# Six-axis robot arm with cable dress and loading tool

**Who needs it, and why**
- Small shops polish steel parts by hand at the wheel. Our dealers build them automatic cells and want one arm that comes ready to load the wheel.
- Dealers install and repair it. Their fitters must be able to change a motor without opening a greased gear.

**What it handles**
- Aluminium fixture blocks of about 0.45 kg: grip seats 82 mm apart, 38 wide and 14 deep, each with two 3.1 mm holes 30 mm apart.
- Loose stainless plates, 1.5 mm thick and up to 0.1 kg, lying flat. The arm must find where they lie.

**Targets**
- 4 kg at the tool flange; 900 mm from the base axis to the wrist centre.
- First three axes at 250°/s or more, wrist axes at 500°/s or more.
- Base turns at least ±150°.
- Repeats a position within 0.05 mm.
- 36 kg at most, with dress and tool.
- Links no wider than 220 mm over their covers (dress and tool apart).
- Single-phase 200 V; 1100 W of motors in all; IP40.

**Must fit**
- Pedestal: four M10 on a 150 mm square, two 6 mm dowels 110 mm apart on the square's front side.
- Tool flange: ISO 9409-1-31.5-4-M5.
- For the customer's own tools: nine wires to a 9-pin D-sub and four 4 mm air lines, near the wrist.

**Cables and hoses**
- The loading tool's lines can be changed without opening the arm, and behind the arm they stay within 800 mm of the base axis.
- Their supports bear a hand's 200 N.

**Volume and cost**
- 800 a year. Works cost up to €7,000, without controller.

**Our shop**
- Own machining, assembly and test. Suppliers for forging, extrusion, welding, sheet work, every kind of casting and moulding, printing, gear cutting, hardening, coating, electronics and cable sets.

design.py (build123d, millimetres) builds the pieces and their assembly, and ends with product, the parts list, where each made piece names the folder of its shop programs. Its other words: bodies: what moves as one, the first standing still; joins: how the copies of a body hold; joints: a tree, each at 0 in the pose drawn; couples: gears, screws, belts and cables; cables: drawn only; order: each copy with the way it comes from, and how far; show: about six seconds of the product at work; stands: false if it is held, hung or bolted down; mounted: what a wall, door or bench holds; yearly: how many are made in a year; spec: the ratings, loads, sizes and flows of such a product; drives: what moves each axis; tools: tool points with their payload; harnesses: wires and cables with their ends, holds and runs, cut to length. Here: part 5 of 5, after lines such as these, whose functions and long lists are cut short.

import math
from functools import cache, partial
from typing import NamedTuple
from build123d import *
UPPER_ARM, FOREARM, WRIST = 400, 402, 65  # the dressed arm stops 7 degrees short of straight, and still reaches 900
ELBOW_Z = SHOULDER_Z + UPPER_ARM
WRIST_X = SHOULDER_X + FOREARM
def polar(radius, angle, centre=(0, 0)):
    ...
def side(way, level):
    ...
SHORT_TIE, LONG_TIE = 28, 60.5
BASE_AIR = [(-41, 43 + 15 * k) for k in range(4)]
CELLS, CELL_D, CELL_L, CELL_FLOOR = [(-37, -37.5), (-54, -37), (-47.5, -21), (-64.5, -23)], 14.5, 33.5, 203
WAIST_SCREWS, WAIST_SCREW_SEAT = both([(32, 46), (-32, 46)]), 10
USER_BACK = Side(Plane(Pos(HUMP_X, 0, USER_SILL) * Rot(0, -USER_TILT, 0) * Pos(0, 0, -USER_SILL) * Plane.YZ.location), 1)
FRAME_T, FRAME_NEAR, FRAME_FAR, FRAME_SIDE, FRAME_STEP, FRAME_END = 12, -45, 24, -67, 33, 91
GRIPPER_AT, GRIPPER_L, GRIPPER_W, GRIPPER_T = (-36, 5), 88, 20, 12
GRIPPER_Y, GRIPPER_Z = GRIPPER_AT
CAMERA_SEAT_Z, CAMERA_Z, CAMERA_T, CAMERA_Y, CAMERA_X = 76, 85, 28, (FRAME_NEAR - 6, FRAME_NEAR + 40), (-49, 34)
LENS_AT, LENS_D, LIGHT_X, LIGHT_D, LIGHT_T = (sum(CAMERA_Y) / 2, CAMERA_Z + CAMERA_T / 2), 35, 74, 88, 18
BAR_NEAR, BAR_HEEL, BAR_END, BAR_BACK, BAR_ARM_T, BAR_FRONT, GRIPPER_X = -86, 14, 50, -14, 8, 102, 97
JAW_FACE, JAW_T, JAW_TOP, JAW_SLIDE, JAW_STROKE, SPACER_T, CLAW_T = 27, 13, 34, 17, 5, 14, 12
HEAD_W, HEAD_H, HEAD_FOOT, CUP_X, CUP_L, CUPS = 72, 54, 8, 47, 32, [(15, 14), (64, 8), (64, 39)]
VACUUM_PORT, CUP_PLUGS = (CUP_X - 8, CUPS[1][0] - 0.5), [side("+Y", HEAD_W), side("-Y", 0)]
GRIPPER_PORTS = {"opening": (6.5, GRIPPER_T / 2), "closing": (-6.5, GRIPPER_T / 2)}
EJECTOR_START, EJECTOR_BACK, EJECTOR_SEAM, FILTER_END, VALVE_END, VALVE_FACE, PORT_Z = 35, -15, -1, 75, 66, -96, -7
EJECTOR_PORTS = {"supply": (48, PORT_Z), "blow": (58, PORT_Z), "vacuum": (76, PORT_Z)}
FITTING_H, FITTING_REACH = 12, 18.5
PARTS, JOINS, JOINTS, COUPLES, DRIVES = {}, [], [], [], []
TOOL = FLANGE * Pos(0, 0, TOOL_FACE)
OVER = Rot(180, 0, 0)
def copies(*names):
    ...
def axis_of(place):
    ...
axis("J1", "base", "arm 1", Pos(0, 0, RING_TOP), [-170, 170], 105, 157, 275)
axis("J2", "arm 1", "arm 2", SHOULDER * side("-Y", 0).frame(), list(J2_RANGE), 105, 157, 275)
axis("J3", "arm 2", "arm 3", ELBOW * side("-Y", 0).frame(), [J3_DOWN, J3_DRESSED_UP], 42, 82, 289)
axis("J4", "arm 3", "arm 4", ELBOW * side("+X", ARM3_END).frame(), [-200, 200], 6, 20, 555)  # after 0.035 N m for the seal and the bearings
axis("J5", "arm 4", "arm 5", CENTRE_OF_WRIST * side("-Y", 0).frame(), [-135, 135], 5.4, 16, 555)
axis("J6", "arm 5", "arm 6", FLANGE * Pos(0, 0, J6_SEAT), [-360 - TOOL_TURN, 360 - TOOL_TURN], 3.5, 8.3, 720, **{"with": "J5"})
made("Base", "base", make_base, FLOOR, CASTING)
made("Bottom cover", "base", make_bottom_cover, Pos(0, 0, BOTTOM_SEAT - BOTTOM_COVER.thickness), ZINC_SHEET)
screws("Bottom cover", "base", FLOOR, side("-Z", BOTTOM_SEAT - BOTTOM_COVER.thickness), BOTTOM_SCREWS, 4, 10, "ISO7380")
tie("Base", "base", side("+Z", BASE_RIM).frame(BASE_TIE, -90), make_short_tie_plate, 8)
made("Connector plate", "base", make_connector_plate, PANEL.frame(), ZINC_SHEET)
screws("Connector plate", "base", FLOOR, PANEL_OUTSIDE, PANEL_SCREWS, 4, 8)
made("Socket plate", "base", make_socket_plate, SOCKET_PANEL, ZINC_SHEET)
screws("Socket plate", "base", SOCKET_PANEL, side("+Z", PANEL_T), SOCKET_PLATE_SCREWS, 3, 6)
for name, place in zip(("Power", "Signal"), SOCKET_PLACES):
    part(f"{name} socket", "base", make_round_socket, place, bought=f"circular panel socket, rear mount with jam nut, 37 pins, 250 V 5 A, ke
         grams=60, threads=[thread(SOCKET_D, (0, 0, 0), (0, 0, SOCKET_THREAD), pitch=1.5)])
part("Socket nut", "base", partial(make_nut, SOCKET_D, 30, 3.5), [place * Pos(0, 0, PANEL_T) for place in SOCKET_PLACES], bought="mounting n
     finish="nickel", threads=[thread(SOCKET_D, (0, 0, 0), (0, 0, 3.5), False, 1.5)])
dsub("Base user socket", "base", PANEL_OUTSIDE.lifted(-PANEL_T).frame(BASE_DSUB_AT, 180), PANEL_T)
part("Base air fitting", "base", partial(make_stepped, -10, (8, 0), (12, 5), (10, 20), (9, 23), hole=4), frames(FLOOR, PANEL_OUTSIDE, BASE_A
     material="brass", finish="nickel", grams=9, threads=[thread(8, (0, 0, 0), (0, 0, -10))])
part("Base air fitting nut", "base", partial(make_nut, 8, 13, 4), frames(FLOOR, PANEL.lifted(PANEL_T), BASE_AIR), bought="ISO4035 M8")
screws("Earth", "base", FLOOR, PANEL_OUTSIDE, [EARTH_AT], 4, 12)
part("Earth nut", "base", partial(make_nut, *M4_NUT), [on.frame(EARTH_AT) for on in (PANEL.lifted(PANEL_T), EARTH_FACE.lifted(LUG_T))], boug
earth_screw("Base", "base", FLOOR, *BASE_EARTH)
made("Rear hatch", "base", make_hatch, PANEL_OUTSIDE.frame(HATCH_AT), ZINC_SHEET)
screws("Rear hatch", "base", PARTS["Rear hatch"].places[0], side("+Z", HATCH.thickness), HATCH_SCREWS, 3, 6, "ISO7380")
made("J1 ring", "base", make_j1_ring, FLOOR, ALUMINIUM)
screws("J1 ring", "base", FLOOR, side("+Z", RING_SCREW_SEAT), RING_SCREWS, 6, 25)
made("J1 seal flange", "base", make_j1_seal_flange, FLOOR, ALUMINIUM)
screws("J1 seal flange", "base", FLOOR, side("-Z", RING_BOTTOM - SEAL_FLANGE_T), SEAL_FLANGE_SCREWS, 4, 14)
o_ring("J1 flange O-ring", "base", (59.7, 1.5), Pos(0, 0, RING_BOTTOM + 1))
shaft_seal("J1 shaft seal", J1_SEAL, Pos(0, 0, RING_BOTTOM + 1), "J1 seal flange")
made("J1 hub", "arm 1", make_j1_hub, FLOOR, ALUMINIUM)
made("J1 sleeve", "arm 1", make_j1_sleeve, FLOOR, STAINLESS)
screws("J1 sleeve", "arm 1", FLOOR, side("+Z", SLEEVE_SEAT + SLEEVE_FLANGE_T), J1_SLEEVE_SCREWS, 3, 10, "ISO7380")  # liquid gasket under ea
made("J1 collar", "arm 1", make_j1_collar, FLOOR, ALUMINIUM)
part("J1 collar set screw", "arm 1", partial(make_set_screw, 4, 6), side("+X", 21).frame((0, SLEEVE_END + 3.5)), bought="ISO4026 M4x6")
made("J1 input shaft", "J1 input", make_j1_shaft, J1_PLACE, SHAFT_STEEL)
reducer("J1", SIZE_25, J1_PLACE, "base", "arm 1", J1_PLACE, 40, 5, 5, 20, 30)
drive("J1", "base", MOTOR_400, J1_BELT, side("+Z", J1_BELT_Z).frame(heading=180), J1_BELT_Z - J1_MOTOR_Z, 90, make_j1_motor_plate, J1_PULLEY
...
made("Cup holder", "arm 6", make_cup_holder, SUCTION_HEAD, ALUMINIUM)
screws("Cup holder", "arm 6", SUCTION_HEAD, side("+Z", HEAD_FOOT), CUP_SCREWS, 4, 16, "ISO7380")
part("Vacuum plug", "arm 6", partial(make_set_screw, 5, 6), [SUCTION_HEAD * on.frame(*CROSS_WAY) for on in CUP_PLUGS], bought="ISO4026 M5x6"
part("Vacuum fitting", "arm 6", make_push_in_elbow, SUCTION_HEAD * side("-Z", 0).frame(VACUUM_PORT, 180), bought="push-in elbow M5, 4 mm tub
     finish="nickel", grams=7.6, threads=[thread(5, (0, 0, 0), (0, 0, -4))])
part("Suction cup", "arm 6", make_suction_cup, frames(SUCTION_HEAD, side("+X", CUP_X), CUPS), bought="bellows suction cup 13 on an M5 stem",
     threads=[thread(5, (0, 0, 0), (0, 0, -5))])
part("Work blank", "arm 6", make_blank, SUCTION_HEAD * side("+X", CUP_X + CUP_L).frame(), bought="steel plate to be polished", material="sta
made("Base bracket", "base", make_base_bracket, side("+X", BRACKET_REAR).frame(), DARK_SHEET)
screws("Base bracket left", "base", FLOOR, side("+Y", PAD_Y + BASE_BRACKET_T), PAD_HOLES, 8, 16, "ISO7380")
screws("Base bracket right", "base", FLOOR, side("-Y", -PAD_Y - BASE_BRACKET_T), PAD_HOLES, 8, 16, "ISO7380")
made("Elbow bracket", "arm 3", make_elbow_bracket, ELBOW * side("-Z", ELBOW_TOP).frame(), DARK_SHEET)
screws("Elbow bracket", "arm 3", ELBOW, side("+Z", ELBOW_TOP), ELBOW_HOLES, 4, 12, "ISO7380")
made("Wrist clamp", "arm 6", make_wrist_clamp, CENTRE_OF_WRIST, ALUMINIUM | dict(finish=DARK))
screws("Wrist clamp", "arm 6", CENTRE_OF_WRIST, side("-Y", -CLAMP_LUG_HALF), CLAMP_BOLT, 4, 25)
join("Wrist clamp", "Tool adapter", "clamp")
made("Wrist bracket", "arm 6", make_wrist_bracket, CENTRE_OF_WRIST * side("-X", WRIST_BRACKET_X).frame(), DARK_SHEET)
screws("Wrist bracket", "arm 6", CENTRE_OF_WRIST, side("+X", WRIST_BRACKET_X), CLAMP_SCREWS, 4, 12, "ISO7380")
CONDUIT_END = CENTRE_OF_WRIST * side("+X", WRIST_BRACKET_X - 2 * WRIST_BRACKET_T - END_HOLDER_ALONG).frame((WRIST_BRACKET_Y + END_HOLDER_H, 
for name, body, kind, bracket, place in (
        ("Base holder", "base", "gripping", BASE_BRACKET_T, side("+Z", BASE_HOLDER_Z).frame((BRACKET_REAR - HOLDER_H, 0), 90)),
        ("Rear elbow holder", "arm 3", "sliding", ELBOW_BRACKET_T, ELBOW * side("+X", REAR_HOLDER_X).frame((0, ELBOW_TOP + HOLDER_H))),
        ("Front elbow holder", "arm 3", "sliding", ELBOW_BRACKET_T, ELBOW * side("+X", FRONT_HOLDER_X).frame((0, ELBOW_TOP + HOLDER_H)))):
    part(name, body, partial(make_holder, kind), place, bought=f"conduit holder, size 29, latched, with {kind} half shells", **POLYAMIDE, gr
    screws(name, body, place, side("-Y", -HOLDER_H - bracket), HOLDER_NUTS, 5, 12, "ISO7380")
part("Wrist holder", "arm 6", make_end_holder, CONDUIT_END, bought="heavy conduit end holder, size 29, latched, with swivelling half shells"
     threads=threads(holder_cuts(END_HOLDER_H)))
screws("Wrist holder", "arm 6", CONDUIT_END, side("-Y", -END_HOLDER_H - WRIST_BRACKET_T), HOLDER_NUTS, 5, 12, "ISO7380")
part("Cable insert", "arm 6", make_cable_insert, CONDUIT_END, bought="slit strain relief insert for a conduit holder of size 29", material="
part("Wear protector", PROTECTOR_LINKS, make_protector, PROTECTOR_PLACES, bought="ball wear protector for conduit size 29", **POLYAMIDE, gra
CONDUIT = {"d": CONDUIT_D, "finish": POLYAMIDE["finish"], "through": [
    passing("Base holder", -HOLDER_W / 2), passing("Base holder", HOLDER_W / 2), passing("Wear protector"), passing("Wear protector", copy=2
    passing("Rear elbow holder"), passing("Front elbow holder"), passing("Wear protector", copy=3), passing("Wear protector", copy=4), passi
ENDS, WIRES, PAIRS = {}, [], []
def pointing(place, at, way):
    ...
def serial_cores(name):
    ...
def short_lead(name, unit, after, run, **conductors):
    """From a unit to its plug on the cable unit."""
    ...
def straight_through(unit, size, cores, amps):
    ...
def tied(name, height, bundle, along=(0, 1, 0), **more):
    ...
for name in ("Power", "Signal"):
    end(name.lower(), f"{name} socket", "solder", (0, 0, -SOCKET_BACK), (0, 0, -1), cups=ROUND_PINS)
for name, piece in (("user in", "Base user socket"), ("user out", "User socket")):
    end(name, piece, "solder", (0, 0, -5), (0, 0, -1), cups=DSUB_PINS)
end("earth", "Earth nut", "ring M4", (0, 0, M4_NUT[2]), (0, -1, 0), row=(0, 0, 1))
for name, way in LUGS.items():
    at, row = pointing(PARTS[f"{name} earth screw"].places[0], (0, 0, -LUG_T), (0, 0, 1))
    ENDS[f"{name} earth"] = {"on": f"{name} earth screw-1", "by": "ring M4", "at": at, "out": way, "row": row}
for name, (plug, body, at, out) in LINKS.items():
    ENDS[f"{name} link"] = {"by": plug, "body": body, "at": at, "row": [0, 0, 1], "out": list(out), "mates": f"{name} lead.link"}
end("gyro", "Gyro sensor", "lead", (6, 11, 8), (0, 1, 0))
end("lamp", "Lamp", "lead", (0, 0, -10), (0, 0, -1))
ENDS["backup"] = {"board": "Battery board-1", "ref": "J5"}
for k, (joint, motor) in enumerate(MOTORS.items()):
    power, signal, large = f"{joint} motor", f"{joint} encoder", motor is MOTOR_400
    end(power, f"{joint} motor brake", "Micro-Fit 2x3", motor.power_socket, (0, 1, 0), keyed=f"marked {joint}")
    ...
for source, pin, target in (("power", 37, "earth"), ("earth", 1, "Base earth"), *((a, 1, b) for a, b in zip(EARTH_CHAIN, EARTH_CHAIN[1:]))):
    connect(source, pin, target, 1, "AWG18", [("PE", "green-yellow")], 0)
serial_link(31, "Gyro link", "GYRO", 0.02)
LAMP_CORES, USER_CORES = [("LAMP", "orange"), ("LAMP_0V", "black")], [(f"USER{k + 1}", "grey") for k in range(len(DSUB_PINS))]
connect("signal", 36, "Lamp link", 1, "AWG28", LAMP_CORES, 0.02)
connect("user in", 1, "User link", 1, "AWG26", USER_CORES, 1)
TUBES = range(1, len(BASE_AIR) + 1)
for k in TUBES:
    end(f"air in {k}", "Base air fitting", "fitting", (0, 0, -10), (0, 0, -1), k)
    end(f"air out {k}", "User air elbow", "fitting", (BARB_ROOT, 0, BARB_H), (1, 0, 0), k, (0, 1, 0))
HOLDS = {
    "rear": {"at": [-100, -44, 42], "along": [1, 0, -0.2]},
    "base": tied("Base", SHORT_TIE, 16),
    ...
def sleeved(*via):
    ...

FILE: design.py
RUNS = [
    ["power", 200, [-140, 36, 62], [-136, 22, 92], [-134, -10, 84], [-128, -36, 54], "rear"], ["signal", 180, [-142, 2, 58], [-136, 30, 42], [-135, 10, 21], [-130, -32, 32], "rear"],
    ["user in", 200, [-144, -14, 124], [-138, 24, 112], [-134, 18, 78], [-128, -36, 52], "rear"],
    ["rear", 215, [-128, -36, 54], [-132, -14, 104], [-144, 4, 112], [-152, 14, 80], [-160, 32, 78], "earth"], ["rear", 110, [-132, -32, 68], [-146, -10, 90], "Base earth"],
    *([f"air in {k}", 180, [-144, -28, z], [-142, 4, z + 0.2 * (back - z)], [-138, 16, (z + back) / 2], [-134, 0, back], [-128, -36, (back + 44) / 2], "rear"]
      for k, (_, z), back in zip(TUBES, BASE_AIR, (80, 22, 32, 44))),
    {"via": ["rear", 58, "base"], "cover": "ties"},
    ["base", 170, [-10, -42, 22], [18, -14, 18], [2, 14, 24], [-26, 4, 38], "J1 motor"], ["base", 170, [-10, -42, 20], [16, -14, 14], [0, 12, 16], [-28, 4, 24], "J1 encoder"],
    sleeved("base", 320, [-14, -38, 38], [0, -10, 60], [0, 0, 100], [0, 0, 195], "arm 1"),
    ["arm 1", 90, [-36, 6, 262], [-24, 2, 284], "J2 motor"], ["arm 1", 100, [-38, -4, 266], [-22, -16, 284], "J2 encoder"],
    ["arm 1", 55, [-35, 14, 254], "backup"], ["arm 1", 85, [-24, -2, 254], [-22, 20, 262], "Gyro link"],
    ["arm 1", 180, [-32, -6, 250], [-26, -32, 256], [-18, -56, 252], [0, -80, 252], "shoulder"], ["shoulder", 75, "Arm 1 earth"],
    sleeved("shoulder", 265, [85, -80, 310], [100, -55, 322], [100, -22, 345], [100, -14, 390], "waist"),
    ["waist", 170, [108, -14, 506], [126, 4, 492], [116, 22, 468], [94, 14, 486], [91, 0, 520], "J3 motor"],
    ["waist", 170, [108, -16, 506], [124, 0, 490], [112, 18, 468], [90, 8, 488], [91, -12, 524], "J3 encoder"],
    sleeved("waist", 195, [103, -30, 535], [103, -50, 566], [103, -78, 595], "arm 2"), ["arm 2", 70, "Arm 2 earth"],
    sleeved("arm 2", 280, [104, -84, 696], [102, -58, 720], [98, -32, 740], [66, -26, 762], [32, -16, 752], [26, -2, 728], "arm 3"),
    ["arm 3", 55, [86, 4, 708], "J4 motor"], ["arm 3", 100, [92, -8, 720], [84, -24, 722], [70, -14, 712], "J4 encoder"], ["arm 3", 85, [86, 2, 736], [70, 2, 756], "Lamp link"],
    ["arm 3", 75, [80, 8, 736], [62, 8, 748], "Arm 3 earth"],
    ["arm 3", 310, [118, 0, 720], [190, 0, 720], "arm 4"],
    ["arm 4", 95, [333, 14, 708], [340, 20, 692], [354, 10, 689], "J5 motor"], ["arm 4", 100, [333, 12, 706], [344, 16, 692], [358, 0, 689], "J5 encoder"],
    ["arm 4", 116, [334, 4, 698], [362, 7, 690], [392, 7, 684], "J6 motor"], ["arm 4", 120, [332, 12, 698], [362, 18, 690], [392, 20, 684], "J6 encoder"],
    ["arm 4", 70, [334, -18, 722], [336, -36, 724], "User link"], ["arm 4", 75, [334, -18, 710], [336, -36, 703], "Arm 4 earth"],
    ["arm 4", 63, "air out 1"], ["arm 4", 63, [335, 0, 730], [336, 6, 751], "air out 2"], ["arm 4", 63, [335, 0, 730], [336, -6, 751], "air out 3"], ["arm 4", 63, "air out 4"]]
ENDS["user out"]["after"] = "User socket lock-1"
LEADS = [short_lead("User", "user out", "@user plate", [125, [374, -44, 734], [354, -44, 744], [335, -34, 737], [326, -14, 752]], wires=straight_through("user out", "AWG26", USER_CORES, 1)),
         short_lead("Lamp", "lamp", "Lamp-1", [50], wires=straight_through("lamp", "AWG28", LAMP_CORES, 0.02)),
         short_lead("Gyro", "gyro", "Battery board screw-1", [68, [-60, 38, 246], [-50, 44, 228]], cables=[{
             "kind": "2x2x0.05 screened twisted pairs with drain", "d": 2.2, "from": "link", "to": "gyro",
             "cores": [[net, str(k), str(k), colour, 0.02] for k, (net, colour) in enumerate(serial_cores("GYRO"), 1)]}])]
HARNESSES = [{"name": "Cable unit", "after": "J4 motor plate screw-1", "ends": ENDS, "holds": HOLDS, "runs": RUNS, "wires": WIRES,
              "cables": PAIRS + [{"kind": "PU hose", "d": 4, "from": f"air in {k}", "to": f"air out {k}"} for k in TUBES]}, *LEADS]
for k, (cell, lead) in enumerate(zip(CELLS[::-1], (45, 50, 70, 85)), 1):
    HARNESSES.append({"name": f"Cell lead {k}", "after": "Battery board screw-1", "runs": [["cell", lead, "board"]],
                      "ends": {"cell": {"on": f"Encoder cell-{len(CELLS) + 1 - k}", "by": "lead", "at": [*cell, CELL_FLOOR + CELL_L], "out": [0, 0, 1]}, "board": {"board": "Battery board-1", "ref": f"J{k}", "keyed": "any cell suits any of the four sockets"}},
                      "wires": [[f"CELL{k}", "cell.1", "board.1", "AWG28 PTFE red", 0.001], ["GND", "cell.2", "board.2", "AWG28 PTFE black", 0.001]]})


def on_tool(*point):
    return pointing(TOOL, point, point)[0]


def on_head(*point):
    return pointing(SUCTION_HEAD, point, point)[0]


def tool_end(piece, by, at, out=(0, 1, 0), place=TOOL):
    return dict(zip(("at", "out"), pointing(place, at, out)), by=by, on=piece + "-1")


def from_ejector(port):
    """The end at one of the ejector's ports, and its hose's way behind the frame."""
    x, z = EJECTOR_PORTS[port]
    return tool_end("Vacuum ejector", "fitting", (x, FRAME_SIDE, z)), [on_tool(x, -40, z)]


# The tool's four hoses (5 bar) and two leads (PoE and 24 V) come unbroken from the cell's valves and camera box, into the conduit at the base holder.
# They lie loose in the conduit, which takes them over all six axes. The cable insert grips them at the wrist holder, and from there they are fixed to the tool
# Inside the conduit the lines are not drawn
TOOL_LINES = {
    **{f"gripper {name}": ("PU hose", 4, {}, tool_end("Gripper", "fitting", (GRIPPER_X + b, GRIPPER_Y + GRIPPER_L / 2, GRIPPER_Z - a)), [150, on_tool(96, 32, GRIPPER_Z - a), on_tool(72, 46, 12 - a), "tool"])
       for name, (a, b) in GRIPPER_PORTS.items()},
    **{f"ejector {name}": ("PU hose", 4, {}, from_ejector(name)[0], [length, *from_ejector(name)[1], on_tool(x, 10, PORT_Z), on_tool(x - 14, 38, 6), "tool"])
       for name, length, x in (("supply", 172, 48), ("blow", 180, 56))},
    "camera": ("Cat6 robot cable", 5, {"amps": 0.07}, tool_end("Camera", "RJ45", (CAMERA_X[1] - 20, CAMERA_Y[1], CAMERA_Z + 9)), [160, on_tool(22, 54, 88), on_tool(42, 62, 62), on_tool(34, 52, 32), "tool"]),
    "light": ("2x0.14 robot cable", 3, {"amps": 0.17}, tool_end("Ring light", "M5 3", (LIGHT_X + 5, *polar(LIGHT_D / 2, -45, LENS_AT)), (0, *polar(1, -45))), [120, on_tool(66, 40, 30), "tool"])}
HARNESSES.append({
    "name": "Tool lines",
    "ends": {"cell": dict(zip(("at", "out"), pointing(CONDUIT_END, (0, 0, -20), (0, 0, 1))), by="open", body="arm 6"), **{name: line[3] for name, line in TOOL_LINES.items()}},
    "holds": {"insert": dict(zip(("at", "along"), pointing(CONDUIT_END, (0, 0, 0), (0, 0, 1))), by="Cable insert-1"), "tool": tied("Tool", SHORT_TIE, 13)},
    "runs": [["cell", 20.2, "insert"], sleeved("insert", 135, on_tool(-92, 70, 14), on_tool(-45, 56, 26), "tool"), *([name, *line[4]] for name, line in TOOL_LINES.items())],
    "cables": [{"kind": kind, "d": d, "from": "cell", "to": name, **load} for name, (kind, d, load, *_) in TOOL_LINES.items()]})
HARNESSES.append({
    "name": "Vacuum line",
    "ends": {"ejector": from_ejector("vacuum")[0], "cups": tool_end("Vacuum fitting", "fitting", (VACUUM_PORT[0] - FITTING_REACH, VACUUM_PORT[1], -FITTING_H), (-1, 0, 0), SUCTION_HEAD)},
    "runs": [["ejector", 160, *from_ejector("vacuum")[1], on_tool(75, 25, -9), on_tool(80, 56, 2), "cups"]],
    "cables": [{"kind": "PU hose", "d": 4, "from": "ejector", "to": "cups"}]})


# ---------------------------------------------------------------- order of assembly
WAYS = {"+X": [1, 0, 0], "-X": [-1, 0, 0], "+Y": [0, 1, 0], "-Y": [0, -1, 0], "+Z": [0, 0, 1], "-Z": [0, 0, -1]}


def put(names, way=None, travel=0, **more):
    """One step. A bearing's name stands for its two rings."""
    names = [names] if isinstance(names, str) else names
    found = [copy for name in names for copy in ([name] if name[0] == "@" or name[-2] == "-" else copies(name) if name in PARTS else copies(name + " inner ring", name + " outer ring"))]
    return [{"put": found, **({"from": WAYS[way] if isinstance(way, str) else way, "travel": travel} if way else {}), **more}]


def fit(*names, travel=40):
    """Steps for pieces that go in along their own z."""
    steps = {}
    for name in names:
        for copy, place in zip(copies(name), PARTS[name].places):
            steps.setdefault((name, *axis_of(place)), []).append(copy)
    return [{"put": found, "from": way, "travel": travel} for (_, *way), found in steps.items()]


def group(name, *steps):
    return [{"group": name, "steps": sum(steps, [])}]


def tool_way(way):
    return axis_of(TOOL * side(way, 0).frame())


def motor_unit(joint):
    return group(f"{joint} motor unit", put([f"{joint} motor {name}" for name in ("stator", "rotor", "brake", "encoder")]),
                 fit(f"{joint} motor plate", f"{joint} motor screw", f"{joint} motor pulley", f"{joint} motor pulley set screw", travel=110))


def motor_in(joint, **way):
    # The belt is endless: it is laid round the motor's pulley and slid onto the joint's, then the motor is slid to tension it
    return motor_unit(joint) + put(f"@{joint} motor unit", **way) + put(f"{joint} belt", in_place="wound") + fit(f"{joint} motor plate washer", f"{joint} motor plate screw")


def wave_unit(joint, way, *more):
    return group(f"{joint} input", put(f"{joint} input shaft"), put(f"{joint} wave generator", way, 60), fit(f"{joint} wave generator set screw"), *more)


def splines(joint, way):
    under, over = (put(ring, way, 100) for ring in (f"{joint} output O-ring", f"{joint} O-ring"))
    return under + put([f"{joint} circular spline", f"{joint} flexspline"], way, 110) + fit(f"{joint} flexspline screw") + over


def pulley_on(joint, way):
    return put(f"{joint} pulley", way, 40) + fit(f"{joint} pulley set screw")


def cover_on(name, cover, copy=1):
    """Its limiters are pressed in from inside, on the bench."""
    place = PARTS[cover].places[copy - 1]
    return group(name, put(f"{cover}-{copy}"), put(name + " limiter", axis_of(place * OVER), 20)) + put("@" + name, axis_of(place), 40) + fit(name + " screw")


def tie_on(name, **way):
    return (put(f"{name} tie plate", **way) if way else fit(f"{name} tie plate", travel=110)) + fit(f"{name} tie plate screw")


UNDER_BOSS, BACKWARD = [[0, 0, 9], [6, 0, 0], [0, 0, 100]], [-140, 0, 0]
ORDER = sum([
    put("Base"), tie_on("Base", path=[[0, 0, 20], [20, 10, 0], [0, 0, 150]]),
    group("J1 unit", put("J1 hub"), put("J1 sleeve", "+Z", 110), fit("J1 sleeve screw"), splines("J1", "-Z"), wave_unit("J1", "-Z", put("J1 upper bearing", "+Z", 20)), put("@J1 input", "-Z", 100),
          put("J1 ring", "-Z", 100), fit("J1 spline screw"), put("J1 flange O-ring", "-Z", 60),
          group("J1 seal", put("J1 seal flange"), put("J1 shaft seal", "+Z", 20)), put("@J1 seal", "-Z", 60), fit("J1 seal flange screw"),
          group("J1 pulley", put("J1 pulley"), put("J1 lower bearing", "-Z", 20)), put("@J1 pulley", "-Z", 40), fit("J1 pulley set screw"), put("J1 collar", "-Z", 20), fit("J1 collar set screw")),
    put("@J1 unit", "+Z", 90), fit("J1 ring screw", "J1 stop"),
    motor_in("J1", path=[[0, 0, 6], [-130, 0, 0]]),
    group("arm 1", put("Arm 1"), put("J2 shaft seal", "-Y", 30), fit("J1 striker", "Arm 1 plate pin")),
    put("@arm 1", "+Z", 30), fit("Arm 1 screw", "Access plug", travel=120), tie_on("Arm 1"),
    group("arm 2 hub", put("Arm 2 hub"), fit("Waist foot pin"), put("J2 trunnion bearing", "-Y", 20), put("J2 wave washer", "+Y", 50), splines("J2", "+Y"),
          wave_unit("J2", "+Y", put("J2 inner bearing", "-Y", 20)), put("@J2 input", "+Y", 60)),
    put("@arm 2 hub", "-Y", 170), fit("J2 spline screw"), put("J2 outer bearing", "+Y", 40), pulley_on("J2", "+Y"),
    group("right shoulder", put("Arm 1 plate"), fit("J2 stop")), put("@right shoulder", "-Y", 30), fit("Arm 1 plate screw"), tie_on("Shoulder"), motor_in("J2", way="+Y", travel=140),
    put("Encoder cell", "+Z", 110), fit("Cell clamp washer", "Cell clamp screw", travel=110),
    put("Gyro sensor", path=UNDER_BOSS), fit("Board post", travel=110), put("Battery board", path=UNDER_BOSS), fit("Battery board screw", travel=110),
    group("upper arm", put("Arm 2 fork"), put("J3 shaft seal", "-Y", 30), fit("Waist head pin", "Arm 2 plate pin"), put("Arm 2 waist", "-Z", 20), fit("Waist head screw", travel=170)),
    put("@upper arm", "+Z", 30), *(put(copy, path=[[0, 0, 23], [x, y, 0]]) for copy, (x, y) in zip(copies("Waist foot screw"), WAIST_SCREWS)),
    group("elbow", put("Arm 3"), put("J4 shaft seal", "+X", 30), put("J3 trunnion bearing", "-Y", 20), put("J3 wave washer", "+Y", 50), splines("J3", "+Y"),
          wave_unit("J3", "+Y", put("J3 inner bearing", "-Y", 20)), put("@J3 input", "+Y", 60), fit("Lamp", "Arm 3 side screw")),
    put("@elbow", "-Y", 170), fit("J3 spline screw"), put("J3 outer bearing", "+Y", 40), pulley_on("J3", "+Y"),
    group("right elbow", put("Arm 2 plate"), fit("J3 stop")), put("@right elbow", "-Y", 30), fit("Arm 2 plate screw"), tie_on("Arm 2"),
    group("forearm", put("Arm 4 fork"), fit("Neck pin"),
          group("wrist", put("Arm 5 wrist body"), fit("J5 circular spline", "J5 spline screw"), put("J5 main bearing", "+Y", 20), put("J5 left seal", "+Y", 20),
                put("J5 trunnion bearing", "-Y", 20), put("J5 right seal", "-Y", 20), put("J6 output O-ring", "+X", 40),
                wave_unit("J6", "+X", put(["J6 circular spline", "J6 flexspline"], "-X", 60), put("J6 front bearing", "-X", 40), put("J6 rear bearing", "-X", 30),
                          put("J6 input shim", "-X", 20), put("J6 driven mitre gear", "-X", 20), fit("J6 driven mitre gear set screw")),
                put("@J6 input", "+X", 70), fit("J6 flexspline screw"), put("J6 seal", "+X", 20), put("J6 O-ring", "+X", 20),
                group("flange", put("Tool flange"), fit("Tool pin")), put("@flange", "+X", 20), fit("J6 spline screw")),
          put("@wrist", "+X", 80),
          # A drift through the holder backs the inner bearing's inner ring while the shaft is pressed in.
          group("J5 drive", put("J5 bearing holder"), put("J5 inner bearing", "-Y", 20), put("J5 flexspline", "-Y", 20), fit("J5 flexspline screw"),
                wave_unit("J5", "-Y"), put("@J5 input", "-Y", 40), put("J5 outer bearing", "+Y", 20), put("J5 input shim", "+Y", 20), pulley_on("J5", "+Y")),
          put("@J5 drive", "+Y", 50), fit("J5 bearing holder screw"),
          group("J6 cross drive", put("J6 trunnion"), put("J5 trunnion shim", "+Y", 20),
                group("J6 cross shaft", put("J6 cross shaft"), put("J6 inner cross bearing", "+Y", 30)), put("@J6 cross shaft", "+Y", 50), put("J6 outer cross bearing", "-Y", 20),
                put("J6 cross shim-1", "+Y", 20), put("J6 cross shim-2", "-Y", 20), put("J6 driving mitre gear", "+Y", 20), fit("J6 driving mitre gear set screw"), pulley_on("J6", "-Y")),
          put("@J6 cross drive", "-Y", 50), fit("J6 trunnion screw"),
          put("Arm 4 neck", "-X", 20), fit("Arm 4 neck screw", travel=170),
          group("J4 sleeve", put("J4 sleeve holder"), put("J4 sleeve", "+X", 80), fit("J4 sleeve screw")), put("@J4 sleeve", "-X", 40),
          splines("J4", "-X"), wave_unit("J4", "-X", put("J4 front bearing", "+X", 20)), put("@J4 input", "-X", 70)),
    put("@forearm", "+X", 60), fit("J4 spline screw", travel=130), group("J4 pulley", put("J4 pulley"), put("J4 rear bearing", "-X", 20)), put("@J4 pulley", "-X", 120),
    put("J4 pulley set screw-1", path=[[0, 0, -12], BACKWARD]), put("J4 pulley set screw-2", path=[[0, -12, 0], BACKWARD]), put("J4 sleeve end bush", "-X", 110),
    tie_on("Arm 3", path=[[0, 0, -3], [-70, 0, 0]]), motor_in("J4", way="-Z", travel=36),
    # The cable unit is soldered to the rear sockets on the bench, and drawn in here from the base, small plugs first. What follows is plugged to it before it goes in.
    put("Harness bush", path=[[20, 0, 0], [0, -70, 0]]), fit("Base earth screw", "Arm 1 earth screw", "Arm 2 earth screw", "Arm 3 earth screw", "Arm 4 earth screw"),
    group("user plate", put("User plate"), put("User socket", axis_of(USER * OVER), 20), fit("User socket lock", "User air fitting", "User air elbow")),
    put("@user plate", path=[list(USER_BACK.way * 16), [0, 0, 30]]), fit("User plate screw", travel=20),
    motor_in("J3", way="+Y", travel=130), motor_in("J6", way="-Y", travel=100), motor_in("J5", way="+Y", travel=100),
    put("Bottom cover", "-Z", 20), fit("Bottom cover screw"),
    # The three rear sockets hang out of the base on the cable unit's slack, and go into the plate from behind.
    group("connector plate", put("Connector plate"), fit("Socket plate", "Socket plate screw", "Base air fitting", "Base air fitting nut", "Earth screw", "Rear hatch", "Rear hatch screw"),
          *(put(f"{name} socket", "+X", 30) for name in ("Power", "Signal", "Base user")), fit("Socket nut", "Base user socket lock"), *(put(nut, "+X", 20) for nut in copies("Earth nut"))),
    put("@connector plate", "-X", 90), fit("Connector plate screw"),
    *(cover_on(f"{arm} {hand} cover", f"{arm} side cover", k) for arm in ("Arm 1", "Arm 2") for k, hand in enumerate(CHEEKS, 1)),
    *(cover_on(name, name) for name in ("Arm 1 top cover", "Arm 3 head cover")), fit("Arm 4 side cover", "Arm 4 left cover screw", "Arm 4 right cover screw", "J2 motor label", "J3 motor label"),
    put("Arm 3 belly cover", path=[[0, 0, -26.5], BACKWARD]), put("Arm 3 belly cover screw", path=[[0, 0, -40], BACKWARD]),
    group("base bracket", put("Base bracket"), put("Base holder", "-X", 20), fit("Base holder screw")), put("@base bracket", "-X", 260), fit("Base bracket left screw", "Base bracket right screw"),
    group("elbow holders", put("Elbow bracket"), put(["Rear elbow holder", "Front elbow holder"], "+Z", 60), fit("Rear elbow holder screw", "Front elbow holder screw")),
    put("@elbow holders", "+Z", 60), fit("Elbow bracket screw"),
    group("adapter", put("Tool adapter"), put("Wrist clamp", "+X", 40), fit("Wrist clamp screw"),
          group("wrist holder", put("Wrist bracket"), put("Wrist holder", "+Y", 20), fit("Wrist holder screw", "Cable insert")), put("@wrist holder", "+X", 60), fit("Wrist bracket screw")),
    group("tool frame", put("Tool frame"), fit("Tool deck pin", "Tool deck", "Tool deck screw", "Tool channel washer", "Tool channel screw", "Tool rail washer", "Tool rail screw"),
          put("Cross bar", tool_way("+X"), 30), fit("Cross bar screw"), tie_on("Tool")),
    put("@adapter", "+X", 40), put("@tool frame", "+X", 40), fit("Tool frame screw"),
    group("ejector", put("Vacuum ejector"), fit("Ejector silencer", "Nozzle throttle", "Blow nozzle")), put("@ejector", tool_way("-Y"), 60), fit("Vacuum ejector screw"),
    put(["Gripper", "Gripper near jaw", "Gripper far jaw"], tool_way("+X"), 30), fit("Gripper screw"),
    put("Work carrier", tool_way("+X"), 30),
    *(group(f"{name} finger", put(f"Gripper finger-{k}"), fit(f"Gripper {name} pin")) + put(f"Finger spacer-{k}", axis_of(place), 40) + put(f"@{name} finger", axis_of(place), 40)
      + fit(f"Gripper {name} finger screw") for k, (name, place) in enumerate(zip(("near", "far"), JAWS), 1)),
    group("suction head", put("Cup holder"), fit("Vacuum plug", "Vacuum fitting", "Suction cup")), put("@suction head", tool_way("+X"), 60), fit("Cup holder screw", "Work blank"),
    group("camera", put(["Camera", "Camera lens"]), put("Camera seat", tool_way("-Z"), 20), fit("Camera screw"), put("Camera bracket", tool_way("-Y"), 20), fit("Camera seat screw"),
          group("light", put("Light plate"), put("Ring light", tool_way("+X"), 20), fit("Ring light screw")), put("@light", tool_way("+X"), 30), fit("Light plate set screw")),
    put("@camera", tool_way("+Z"), 110), fit("Camera bracket screw"),
    put("Wear protector", "+Y", 200)], [])  # the conduit is laid into the opened holders, and each protector's halves are clipped round it

SHOW = [{"move": {"J1": -35, "J2": -46, "J3": 54, "J5": -8, "J6": 60, "near jaw": JAW_STROKE, "far jaw": JAW_STROKE}, "seconds": 1.2},
        {"move": {"J2": -48, "J3": 36, "J5": 12}, "seconds": 0.9},
        {"move": {"near jaw": 0, "far jaw": 0}, "seconds": 0.3},
        {"move": {"J1": 40, "J2": -15, "J3": 15, "J4": 35, "J5": -30, "J6": 0}, "seconds": 1.5},
        {"move": {"J4": -20, "J5": 10, "J6": 90}, "seconds": 1.1},
        {"move": {"J1": 0, "J2": 0, "J3": 0, "J4": 0, "J5": 0, "J6": 0}, "seconds": 1.2}]


def placed(name):
    piece = PARTS[name].make()
    return [place * piece for place in PARTS[name].places]


if __name__ == "__main__":
    assembly = Compound(children=[
        *placed("Base"),  # Base
        *placed("Bottom cover"),  # Bottom cover
        *placed("Bottom cover screw"),  # Bottom cover screw
        *placed("Base tie plate"),  # Base tie plate
        *placed("Base tie plate screw"),  # Base tie plate screw
        *placed("Connector plate"),  # Connector plate
        *placed("Connector plate screw"),  # Connector plate screw
        *placed("Socket plate"),  # Socket plate
        *placed("Socket plate screw"),  # Socket plate screw
        *placed("Power socket"),  # Power socket
        *placed("Signal socket"),  # Signal socket
        *placed("Socket nut"),  # Socket nut
        *placed("Base user socket"),  # Base user socket
        *placed("Base user socket lock"),  # Base user socket lock
        *placed("Base air fitting"),  # Base air fitting
        *placed("Base air fitting nut"),  # Base air fitting nut
        *placed("Earth screw"),  # Earth screw
        *placed("Earth nut"),  # Earth nut
        *placed("Base earth screw"),  # Base earth screw
        *placed("Rear hatch"),  # Rear hatch
        *placed("Rear hatch screw"),  # Rear hatch screw
        *placed("J1 ring"),  # J1 ring
        *placed("J1 ring screw"),  # J1 ring screw
        *placed("J1 seal flange"),  # J1 seal flange
        *placed("J1 seal flange screw"),  # J1 seal flange screw
        *placed("J1 flange O-ring"),  # J1 flange O-ring
        *placed("J1 shaft seal"),  # J1 shaft seal
        *placed("J1 hub"),  # J1 hub
        *placed("J1 sleeve"),  # J1 sleeve
        *placed("J1 sleeve screw"),  # J1 sleeve screw
        *placed("J1 collar"),  # J1 collar
        *placed("J1 collar set screw"),  # J1 collar set screw
        *placed("J1 input shaft"),  # J1 input shaft
        *placed("J1 circular spline"),  # J1 circular spline
        *placed("J1 flexspline"),  # J1 flexspline
        *placed("J1 wave generator"),  # J1 wave generator
        *placed("J1 wave generator set screw"),  # J1 wave generator set screw
        *placed("J1 spline screw"),  # J1 spline screw
        *placed("J1 flexspline screw"),  # J1 flexspline screw
        *placed("J1 O-ring"),  # J1 O-ring
        *placed("J1 output O-ring"),  # J1 output O-ring
        *placed("J1 motor stator"),  # J1 motor stator
        *placed("J1 motor brake"),  # J1 motor brake
        *placed("J1 motor encoder"),  # J1 motor encoder
        *placed("J1 motor rotor"),  # J1 motor rotor
        *placed("J1 motor plate"),  # J1 motor plate
        *placed("J1 motor screw"),  # J1 motor screw
        *placed("J1 motor pulley"),  # J1 motor pulley
        *placed("J1 motor pulley set screw"),  # J1 motor pulley set screw
        *placed("J1 pulley"),  # J1 pulley
        *placed("J1 pulley set screw"),  # J1 pulley set screw
        *placed("J1 belt"),  # J1 belt
        *placed("J1 motor plate washer"),  # J1 motor plate washer
        *placed("J1 motor plate screw"),  # J1 motor plate screw
        *placed("J1 upper bearing inner ring"),  # J1 upper bearing inner ring
        *placed("J1 upper bearing outer ring"),  # J1 upper bearing outer ring
        *placed("J1 lower bearing inner ring"),  # J1 lower bearing inner ring
        *placed("J1 lower bearing outer ring"),  # J1 lower bearing outer ring
        *placed("Arm 1"),  # Arm 1
        *placed("Arm 1 screw"),  # Arm 1 screw
        *placed("J1 stop"),  # J1 stop
        *placed("J1 striker"),  # J1 striker
        *placed("Access plug"),  # Access plug
        *placed("J2 stop"),  # J2 stop
        *placed("Arm 1 plate"),  # Arm 1 plate
        *placed("Arm 1 plate screw"),  # Arm 1 plate screw
        *placed("Arm 1 plate pin"),  # Arm 1 plate pin
        *placed("Arm 1 tie plate"),  # Arm 1 tie plate
        *placed("Arm 1 tie plate screw"),  # Arm 1 tie plate screw
        *placed("Shoulder tie plate"),  # Shoulder tie plate
        *placed("Shoulder tie plate screw"),  # Shoulder tie plate screw
        *placed("Arm 1 earth screw"),  # Arm 1 earth screw
        *placed("Arm 1 side cover"),  # Arm 1 side cover
        *placed("Arm 2 side cover"),  # Arm 2 side cover
        *placed("Arm 1 left cover limiter"),  # Arm 1 left cover limiter
        *placed("Arm 1 left cover screw"),  # Arm 1 left cover screw
        *placed("Arm 2 left cover limiter"),  # Arm 2 left cover limiter
        *placed("Arm 2 left cover screw"),  # Arm 2 left cover screw
        *placed("Arm 1 right cover limiter"),  # Arm 1 right cover limiter
        *placed("Arm 1 right cover screw"),  # Arm 1 right cover screw
        *placed("Arm 2 right cover limiter"),  # Arm 2 right cover limiter
        *placed("Arm 2 right cover screw"),  # Arm 2 right cover screw
        *placed("J2 motor label"),  # J2 motor label
        *placed("J3 motor label"),  # J3 motor label
        *placed("Arm 1 top cover"),  # Arm 1 top cover
        *placed("Arm 1 top cover limiter"),  # Arm 1 top cover limiter
        *placed("Arm 1 top cover screw"),  # Arm 1 top cover screw
        *placed("Encoder cell"),  # Encoder cell
        *placed("Cell clamp washer"),  # Cell clamp washer
        *placed("Cell clamp screw"),  # Cell clamp screw
        *placed("Gyro sensor"),  # Gyro sensor
        *placed("Board post"),  # Board post
        *placed("Battery board"),  # Battery board
        *placed("Battery board screw"),  # Battery board screw
        *placed("Arm 2 hub"),  # Arm 2 hub
        *placed("J2 input shaft"),  # J2 input shaft
        *placed("J2 circular spline"),  # J2 circular spline
        *placed("J2 flexspline"),  # J2 flexspline
        *placed("J2 wave generator"),  # J2 wave generator
        *placed("J2 wave generator set screw"),  # J2 wave generator set screw
        *placed("J2 spline screw"),  # J2 spline screw
        *placed("J2 flexspline screw"),  # J2 flexspline screw
        *placed("J2 O-ring"),  # J2 O-ring
        *placed("J2 output O-ring"),  # J2 output O-ring
        *placed("J2 motor stator"),  # J2 motor stator
        *placed("J2 motor brake"),  # J2 motor brake
        *placed("J2 motor encoder"),  # J2 motor encoder
        *placed("J2 motor rotor"),  # J2 motor rotor
        *placed("J2 motor plate"),  # J2 motor plate
        *placed("J2 motor screw"),  # J2 motor screw
        *placed("J2 motor pulley"),  # J2 motor pulley
        *placed("J2 motor pulley set screw"),  # J2 motor pulley set screw
        *placed("J2 pulley"),  # J2 pulley
        *placed("J2 pulley set screw"),  # J2 pulley set screw
        *placed("J2 belt"),  # J2 belt
        *placed("J2 motor plate washer"),  # J2 motor plate washer
        *placed("J2 motor plate screw"),  # J2 motor plate screw
        *placed("J2 shaft seal"),  # J2 shaft seal
        *placed("J2 outer bearing inner ring"),  # J2 outer bearing inner ring
        *placed("J2 outer bearing outer ring"),  # J2 outer bearing outer ring
        *placed("J2 inner bearing inner ring"),  # J2 inner bearing inner ring
        *placed("J2 inner bearing outer ring"),  # J2 inner bearing outer ring
        *placed("J2 trunnion bearing inner ring"),  # J2 trunnion bearing inner ring
        *placed("J2 trunnion bearing outer ring"),  # J2 trunnion bearing outer ring
        *placed("Arm 2 waist"),  # Arm 2 waist
        *placed("Waist foot screw"),  # Waist foot screw
        *placed("Waist head screw"),  # Waist head screw
        *placed("Arm 2 fork"),  # Arm 2 fork
        *placed("Waist foot pin"),  # Waist foot pin
        *placed("Waist head pin"),  # Waist head pin
        *placed("Arm 2 plate"),  # Arm 2 plate
        *placed("Arm 2 plate screw"),  # Arm 2 plate screw
        *placed("Arm 2 plate pin"),  # Arm 2 plate pin
        *placed("Arm 2 tie plate"),  # Arm 2 tie plate
        *placed("Arm 2 tie plate screw"),  # Arm 2 tie plate screw
        *placed("Arm 2 earth screw"),  # Arm 2 earth screw
        *placed("Arm 3"),  # Arm 3
        *placed("Arm 3 earth screw"),  # Arm 3 earth screw
        *placed("Arm 3 side screw"),  # Arm 3 side screw
        *placed("J3 input shaft"),  # J3 input shaft
        *placed("J3 circular spline"),  # J3 circular spline
        *placed("J3 flexspline"),  # J3 flexspline
        *placed("J3 wave generator"),  # J3 wave generator
        *placed("J3 wave generator set screw"),  # J3 wave generator set screw
        *placed("J3 spline screw"),  # J3 spline screw
        *placed("J3 flexspline screw"),  # J3 flexspline screw
        *placed("J3 O-ring"),  # J3 O-ring
        *placed("J3 output O-ring"),  # J3 output O-ring
        *placed("J3 motor stator"),  # J3 motor stator
        *placed("J3 motor brake"),  # J3 motor brake
        *placed("J3 motor encoder"),  # J3 motor encoder
        *placed("J3 motor rotor"),  # J3 motor rotor
        *placed("J3 motor plate"),  # J3 motor plate
        *placed("J3 motor screw"),  # J3 motor screw
        *placed("J3 motor pulley"),  # J3 motor pulley
        *placed("J3 motor pulley set screw"),  # J3 motor pulley set screw
        *placed("J3 pulley"),  # J3 pulley
        *placed("J3 pulley set screw"),  # J3 pulley set screw
        *placed("J3 belt"),  # J3 belt
        *placed("J3 motor plate washer"),  # J3 motor plate washer
        *placed("J3 motor plate screw"),  # J3 motor plate screw
        *placed("J3 shaft seal"),  # J3 shaft seal
        *placed("J3 outer bearing inner ring"),  # J3 outer bearing inner ring
        *placed("J3 outer bearing outer ring"),  # J3 outer bearing outer ring
        *placed("J3 inner bearing inner ring"),  # J3 inner bearing inner ring
        *placed("J3 inner bearing outer ring"),  # J3 inner bearing outer ring
        *placed("J3 trunnion bearing inner ring"),  # J3 trunnion bearing inner ring
        *placed("J3 trunnion bearing outer ring"),  # J3 trunnion bearing outer ring
        *placed("J2 wave washer"),  # J2 wave washer
        *placed("J3 wave washer"),  # J3 wave washer
        *placed("J3 stop"),  # J3 stop
        *placed("Lamp"),  # Lamp
        *placed("Arm 3 head cover"),  # Arm 3 head cover
        *placed("Arm 3 head cover limiter"),  # Arm 3 head cover limiter
        *placed("Arm 3 head cover screw"),  # Arm 3 head cover screw
        *placed("Arm 3 belly cover"),  # Arm 3 belly cover
        *placed("Arm 3 belly cover screw"),  # Arm 3 belly cover screw
        *placed("Arm 3 tie plate"),  # Arm 3 tie plate
        *placed("Arm 3 tie plate screw"),  # Arm 3 tie plate screw
        *placed("J4 input shaft"),  # J4 input shaft
        *placed("J4 sleeve holder"),  # J4 sleeve holder
        *placed("J4 sleeve"),  # J4 sleeve
        *placed("J4 sleeve screw"),  # J4 sleeve screw
        *placed("J4 sleeve end bush"),  # J4 sleeve end bush
        *placed("J4 circular spline"),  # J4 circular spline
        *placed("J4 flexspline"),  # J4 flexspline
        *placed("J4 wave generator"),  # J4 wave generator
        *placed("J4 wave generator set screw"),  # J4 wave generator set screw
        *placed("J4 spline screw"),  # J4 spline screw
        *placed("J4 flexspline screw"),  # J4 flexspline screw
        *placed("J4 O-ring"),  # J4 O-ring
        *placed("J4 output O-ring"),  # J4 output O-ring
        *placed("J4 motor stator"),  # J4 motor stator
        *placed("J4 motor brake"),  # J4 motor brake
        *placed("J4 motor encoder"),  # J4 motor encoder
        *placed("J4 motor rotor"),  # J4 motor rotor
        *placed("J4 motor plate"),  # J4 motor plate
        *placed("J4 motor screw"),  # J4 motor screw
        *placed("J4 motor pulley"),  # J4 motor pulley
        *placed("J4 motor pulley set screw"),  # J4 motor pulley set screw
        *placed("J4 pulley"),  # J4 pulley
        *placed("J4 pulley set screw"),  # J4 pulley set screw
        *placed("J4 belt"),  # J4 belt
        *placed("J4 motor plate washer"),  # J4 motor plate washer
        *placed("J4 motor plate screw"),  # J4 motor plate screw
        *placed("J4 shaft seal"),  # J4 shaft seal
        *placed("J4 front bearing inner ring"),  # J4 front bearing inner ring
        *placed("J4 front bearing outer ring"),  # J4 front bearing outer ring
        *placed("J4 rear bearing inner ring"),  # J4 rear bearing inner ring
        *placed("J4 rear bearing outer ring"),  # J4 rear bearing outer ring
        *placed("Arm 4 neck"),  # Arm 4 neck
        *placed("Arm 4 neck screw"),  # Arm 4 neck screw
        *placed("Arm 4 fork"),  # Arm 4 fork
        *placed("Harness bush"),  # Harness bush
        *placed("Arm 4 earth screw"),  # Arm 4 earth screw
        *placed("Neck pin"),  # Neck pin
        *placed("Arm 4 side cover"),  # Arm 4 side cover
        *placed("Arm 4 left cover screw"),  # Arm 4 left cover screw
        *placed("Arm 4 right cover screw"),  # Arm 4 right cover screw
        *placed("User plate"),  # User plate
        *placed("User plate screw"),  # User plate screw
        *placed("User socket"),  # User socket
        *placed("User socket lock"),  # User socket lock
        *placed("User air fitting"),  # User air fitting
        *placed("User air elbow"),  # User air elbow
        *placed("Arm 5 wrist body"),  # Arm 5 wrist body
        *placed("J5 bearing holder"),  # J5 bearing holder
        *placed("J5 bearing holder screw"),  # J5 bearing holder screw
        *placed("J5 main bearing inner ring"),  # J5 main bearing inner ring
        *placed("J5 main bearing outer ring"),  # J5 main bearing outer ring
        *placed("J5 left seal"),  # J5 left seal
        *placed("J5 input shaft"),  # J5 input shaft
        *placed("J5 circular spline"),  # J5 circular spline
        *placed("J5 flexspline"),  # J5 flexspline
        *placed("J5 wave generator"),  # J5 wave generator
        *placed("J5 wave generator set screw"),  # J5 wave generator set screw
        *placed("J5 spline screw"),  # J5 spline screw
        *placed("J5 flexspline screw"),  # J5 flexspline screw
        *placed("J5 motor stator"),  # J5 motor stator
        *placed("J5 motor brake"),  # J5 motor brake
        *placed("J5 motor encoder"),  # J5 motor encoder
        *placed("J5 motor rotor"),  # J5 motor rotor
        *placed("J5 motor plate"),  # J5 motor plate
        *placed("J5 motor screw"),  # J5 motor screw
        *placed("J5 motor pulley"),  # J5 motor pulley
        *placed("J5 motor pulley set screw"),  # J5 motor pulley set screw
        *placed("J5 pulley"),  # J5 pulley
        *placed("J5 pulley set screw"),  # J5 pulley set screw
        *placed("J5 belt"),  # J5 belt
        *placed("J5 inner bearing inner ring"),  # J5 inner bearing inner ring
        *placed("J5 inner bearing outer ring"),  # J5 inner bearing outer ring
        *placed("J5 outer bearing inner ring"),  # J5 outer bearing inner ring
        *placed("J5 outer bearing outer ring"),  # J5 outer bearing outer ring
        *placed("J6 trunnion"),  # J6 trunnion
        *placed("J6 trunnion screw"),  # J6 trunnion screw
        *placed("J5 trunnion bearing inner ring"),  # J5 trunnion bearing inner ring
        *placed("J5 trunnion bearing outer ring"),  # J5 trunnion bearing outer ring
        *placed("J5 trunnion shim"),  # J5 trunnion shim
        *placed("J5 right seal"),  # J5 right seal
        *placed("J6 cross shaft"),  # J6 cross shaft
        *placed("J6 inner cross bearing inner ring"),  # J6 inner cross bearing inner ring
        *placed("J6 inner cross bearing outer ring"),  # J6 inner cross bearing outer ring
        *placed("J6 outer cross bearing inner ring"),  # J6 outer cross bearing inner ring
        *placed("J6 outer cross bearing outer ring"),  # J6 outer cross bearing outer ring
        *placed("J6 input shaft"),  # J6 input shaft
        *placed("J6 circular spline"),  # J6 circular spline
        *placed("J6 flexspline"),  # J6 flexspline
        *placed("J6 wave generator"),  # J6 wave generator

        *placed("J6 wave generator set screw"),  # J6 wave generator set screw
        *placed("J6 spline screw"),  # J6 spline screw
        *placed("J6 flexspline screw"),  # J6 flexspline screw
        *placed("J6 O-ring"),  # J6 O-ring
        *placed("J6 output O-ring"),  # J6 output O-ring
        *placed("J6 rear bearing inner ring"),  # J6 rear bearing inner ring
        *placed("J6 rear bearing outer ring"),  # J6 rear bearing outer ring
        *placed("J6 front bearing inner ring"),  # J6 front bearing inner ring
        *placed("J6 front bearing outer ring"),  # J6 front bearing outer ring
        *placed("J6 driving mitre gear"),  # J6 driving mitre gear
        *placed("J6 driving mitre gear set screw"),  # J6 driving mitre gear set screw
        *placed("J6 driven mitre gear"),  # J6 driven mitre gear
        *placed("J6 driven mitre gear set screw"),  # J6 driven mitre gear set screw
        *placed("J6 cross shim"),  # J6 cross shim
        *placed("J5 input shim"),  # J5 input shim
        *placed("J6 input shim"),  # J6 input shim
        *placed("J6 motor stator"),  # J6 motor stator
        *placed("J6 motor brake"),  # J6 motor brake
        *placed("J6 motor encoder"),  # J6 motor encoder
        *placed("J6 motor rotor"),  # J6 motor rotor
        *placed("J6 motor plate"),  # J6 motor plate
        *placed("J6 motor screw"),  # J6 motor screw
        *placed("J6 motor pulley"),  # J6 motor pulley
        *placed("J6 motor pulley set screw"),  # J6 motor pulley set screw
        *placed("J6 pulley"),  # J6 pulley
        *placed("J6 pulley set screw"),  # J6 pulley set screw
        *placed("J6 belt"),  # J6 belt
        *placed("J5 motor plate washer"),  # J5 motor plate washer
        *placed("J5 motor plate screw"),  # J5 motor plate screw
        *placed("J6 motor plate washer"),  # J6 motor plate washer
        *placed("J6 motor plate screw"),  # J6 motor plate screw
        *placed("Tool flange"),  # Tool flange
        *placed("J6 seal"),  # J6 seal
        *placed("Tool adapter"),  # Tool adapter
        *placed("Tool frame"),  # Tool frame
        *placed("Tool frame screw"),  # Tool frame screw
        *placed("Tool pin"),  # Tool pin
        *placed("Tool deck"),  # Tool deck
        *placed("Tool deck pin"),  # Tool deck pin
        *placed("Tool deck screw"),  # Tool deck screw
        *placed("Tool channel washer"),  # Tool channel washer
        *placed("Tool channel screw"),  # Tool channel screw
        *placed("Tool rail washer"),  # Tool rail washer
        *placed("Tool rail screw"),  # Tool rail screw
        *placed("Tool tie plate"),  # Tool tie plate
        *placed("Tool tie plate screw"),  # Tool tie plate screw
        *placed("Camera bracket"),  # Camera bracket
        *placed("Camera bracket screw"),  # Camera bracket screw
        *placed("Camera seat"),  # Camera seat
        *placed("Camera seat screw"),  # Camera seat screw
        *placed("Camera"),  # Camera
        *placed("Camera lens"),  # Camera lens
        *placed("Camera screw"),  # Camera screw
        *placed("Light plate"),  # Light plate
        *placed("Light plate set screw"),  # Light plate set screw
        *placed("Ring light"),  # Ring light
        *placed("Ring light screw"),  # Ring light screw
        *placed("Vacuum ejector"),  # Vacuum ejector
        *placed("Vacuum ejector screw"),  # Vacuum ejector screw
        *placed("Ejector silencer"),  # Ejector silencer
        *placed("Nozzle throttle"),  # Nozzle throttle
        *placed("Blow nozzle"),  # Blow nozzle
        *placed("Gripper"),  # Gripper
        *placed("Gripper screw"),  # Gripper screw
        *placed("Finger spacer"),  # Finger spacer
        *placed("Gripper finger"),  # Gripper finger
        *placed("Gripper near pin"),  # Gripper near pin
        *placed("Gripper near jaw"),  # Gripper near jaw
        *placed("Gripper near finger screw"),  # Gripper near finger screw
        *placed("Gripper far pin"),  # Gripper far pin
        *placed("Gripper far jaw"),  # Gripper far jaw
        *placed("Gripper far finger screw"),  # Gripper far finger screw
        *placed("Work carrier"),  # Work carrier
        *placed("Cross bar"),  # Cross bar
        *placed("Cross bar screw"),  # Cross bar screw
        *placed("Cup holder"),  # Cup holder
        *placed("Cup holder screw"),  # Cup holder screw
        *placed("Vacuum plug"),  # Vacuum plug
        *placed("Vacuum fitting"),  # Vacuum fitting
        *placed("Suction cup"),  # Suction cup
        *placed("Work blank"),  # Work blank
        *placed("Base bracket"),  # Base bracket
        *placed("Base bracket left screw"),  # Base bracket left screw
        *placed("Base bracket right screw"),  # Base bracket right screw
        *placed("Elbow bracket"),  # Elbow bracket
        *placed("Elbow bracket screw"),  # Elbow bracket screw
        *placed("Wrist clamp"),  # Wrist clamp
        *placed("Wrist clamp screw"),  # Wrist clamp screw
        *placed("Wrist bracket"),  # Wrist bracket
        *placed("Wrist bracket screw"),  # Wrist bracket screw
        *placed("Base holder"),  # Base holder
        *placed("Base holder screw"),  # Base holder screw
        *placed("Rear elbow holder"),  # Rear elbow holder
        *placed("Rear elbow holder screw"),  # Rear elbow holder screw
        *placed("Front elbow holder"),  # Front elbow holder
        *placed("Front elbow holder screw"),  # Front elbow holder screw
        *placed("Wrist holder"),  # Wrist holder
        *placed("Wrist holder screw"),  # Wrist holder screw
        *placed("Cable insert"),  # Cable insert
        *placed("Wear protector"),  # Wear protector
    ])

BODIES = {"base": []}
for name, entry in PARTS.items():
    for copy, body in zip(copies(name), entry.bodies):
        BODIES.setdefault(body, []).append(copy)

product = {
    "name": "Six-axis industrial robot arm with cable dress and loading tool",
    "yearly": 800,
    "pieces": {name: entry.record for name, entry in PARTS.items()},
    "bodies": BODIES,
    "joins": JOINS,
    "joints": JOINTS,
    "couples": COUPLES,
    "drives": DRIVES,
    "tools": [{"on": "Tool flange-1", "at": [WRIST_X + WRIST, 0, ELBOW_Z], "payload_kg": 4}],
    "cables": [CONDUIT],  # hollow, with the tool's lines in it; drawn solid
    "harnesses": HARNESSES,
    "order": ORDER,
    "show": SHOW,
    "stands": False,
    "mounted": ["Base-1"],
    "spec": {"grams": 32700, "volts": 200, "watts": 1100, "ip": 40,  # about 29 kg for the arm, and an estimate of 3.7 kg for dress pack and tool
             "flows": [{"of": "air", "bar": 0.8, "in": on_head(CUP_X + 6, *cup), "out": on_head(*VACUUM_PORT, 2), "bore": 1.5} for cup in CUPS]},  # 0.8 bar below the air outside
}
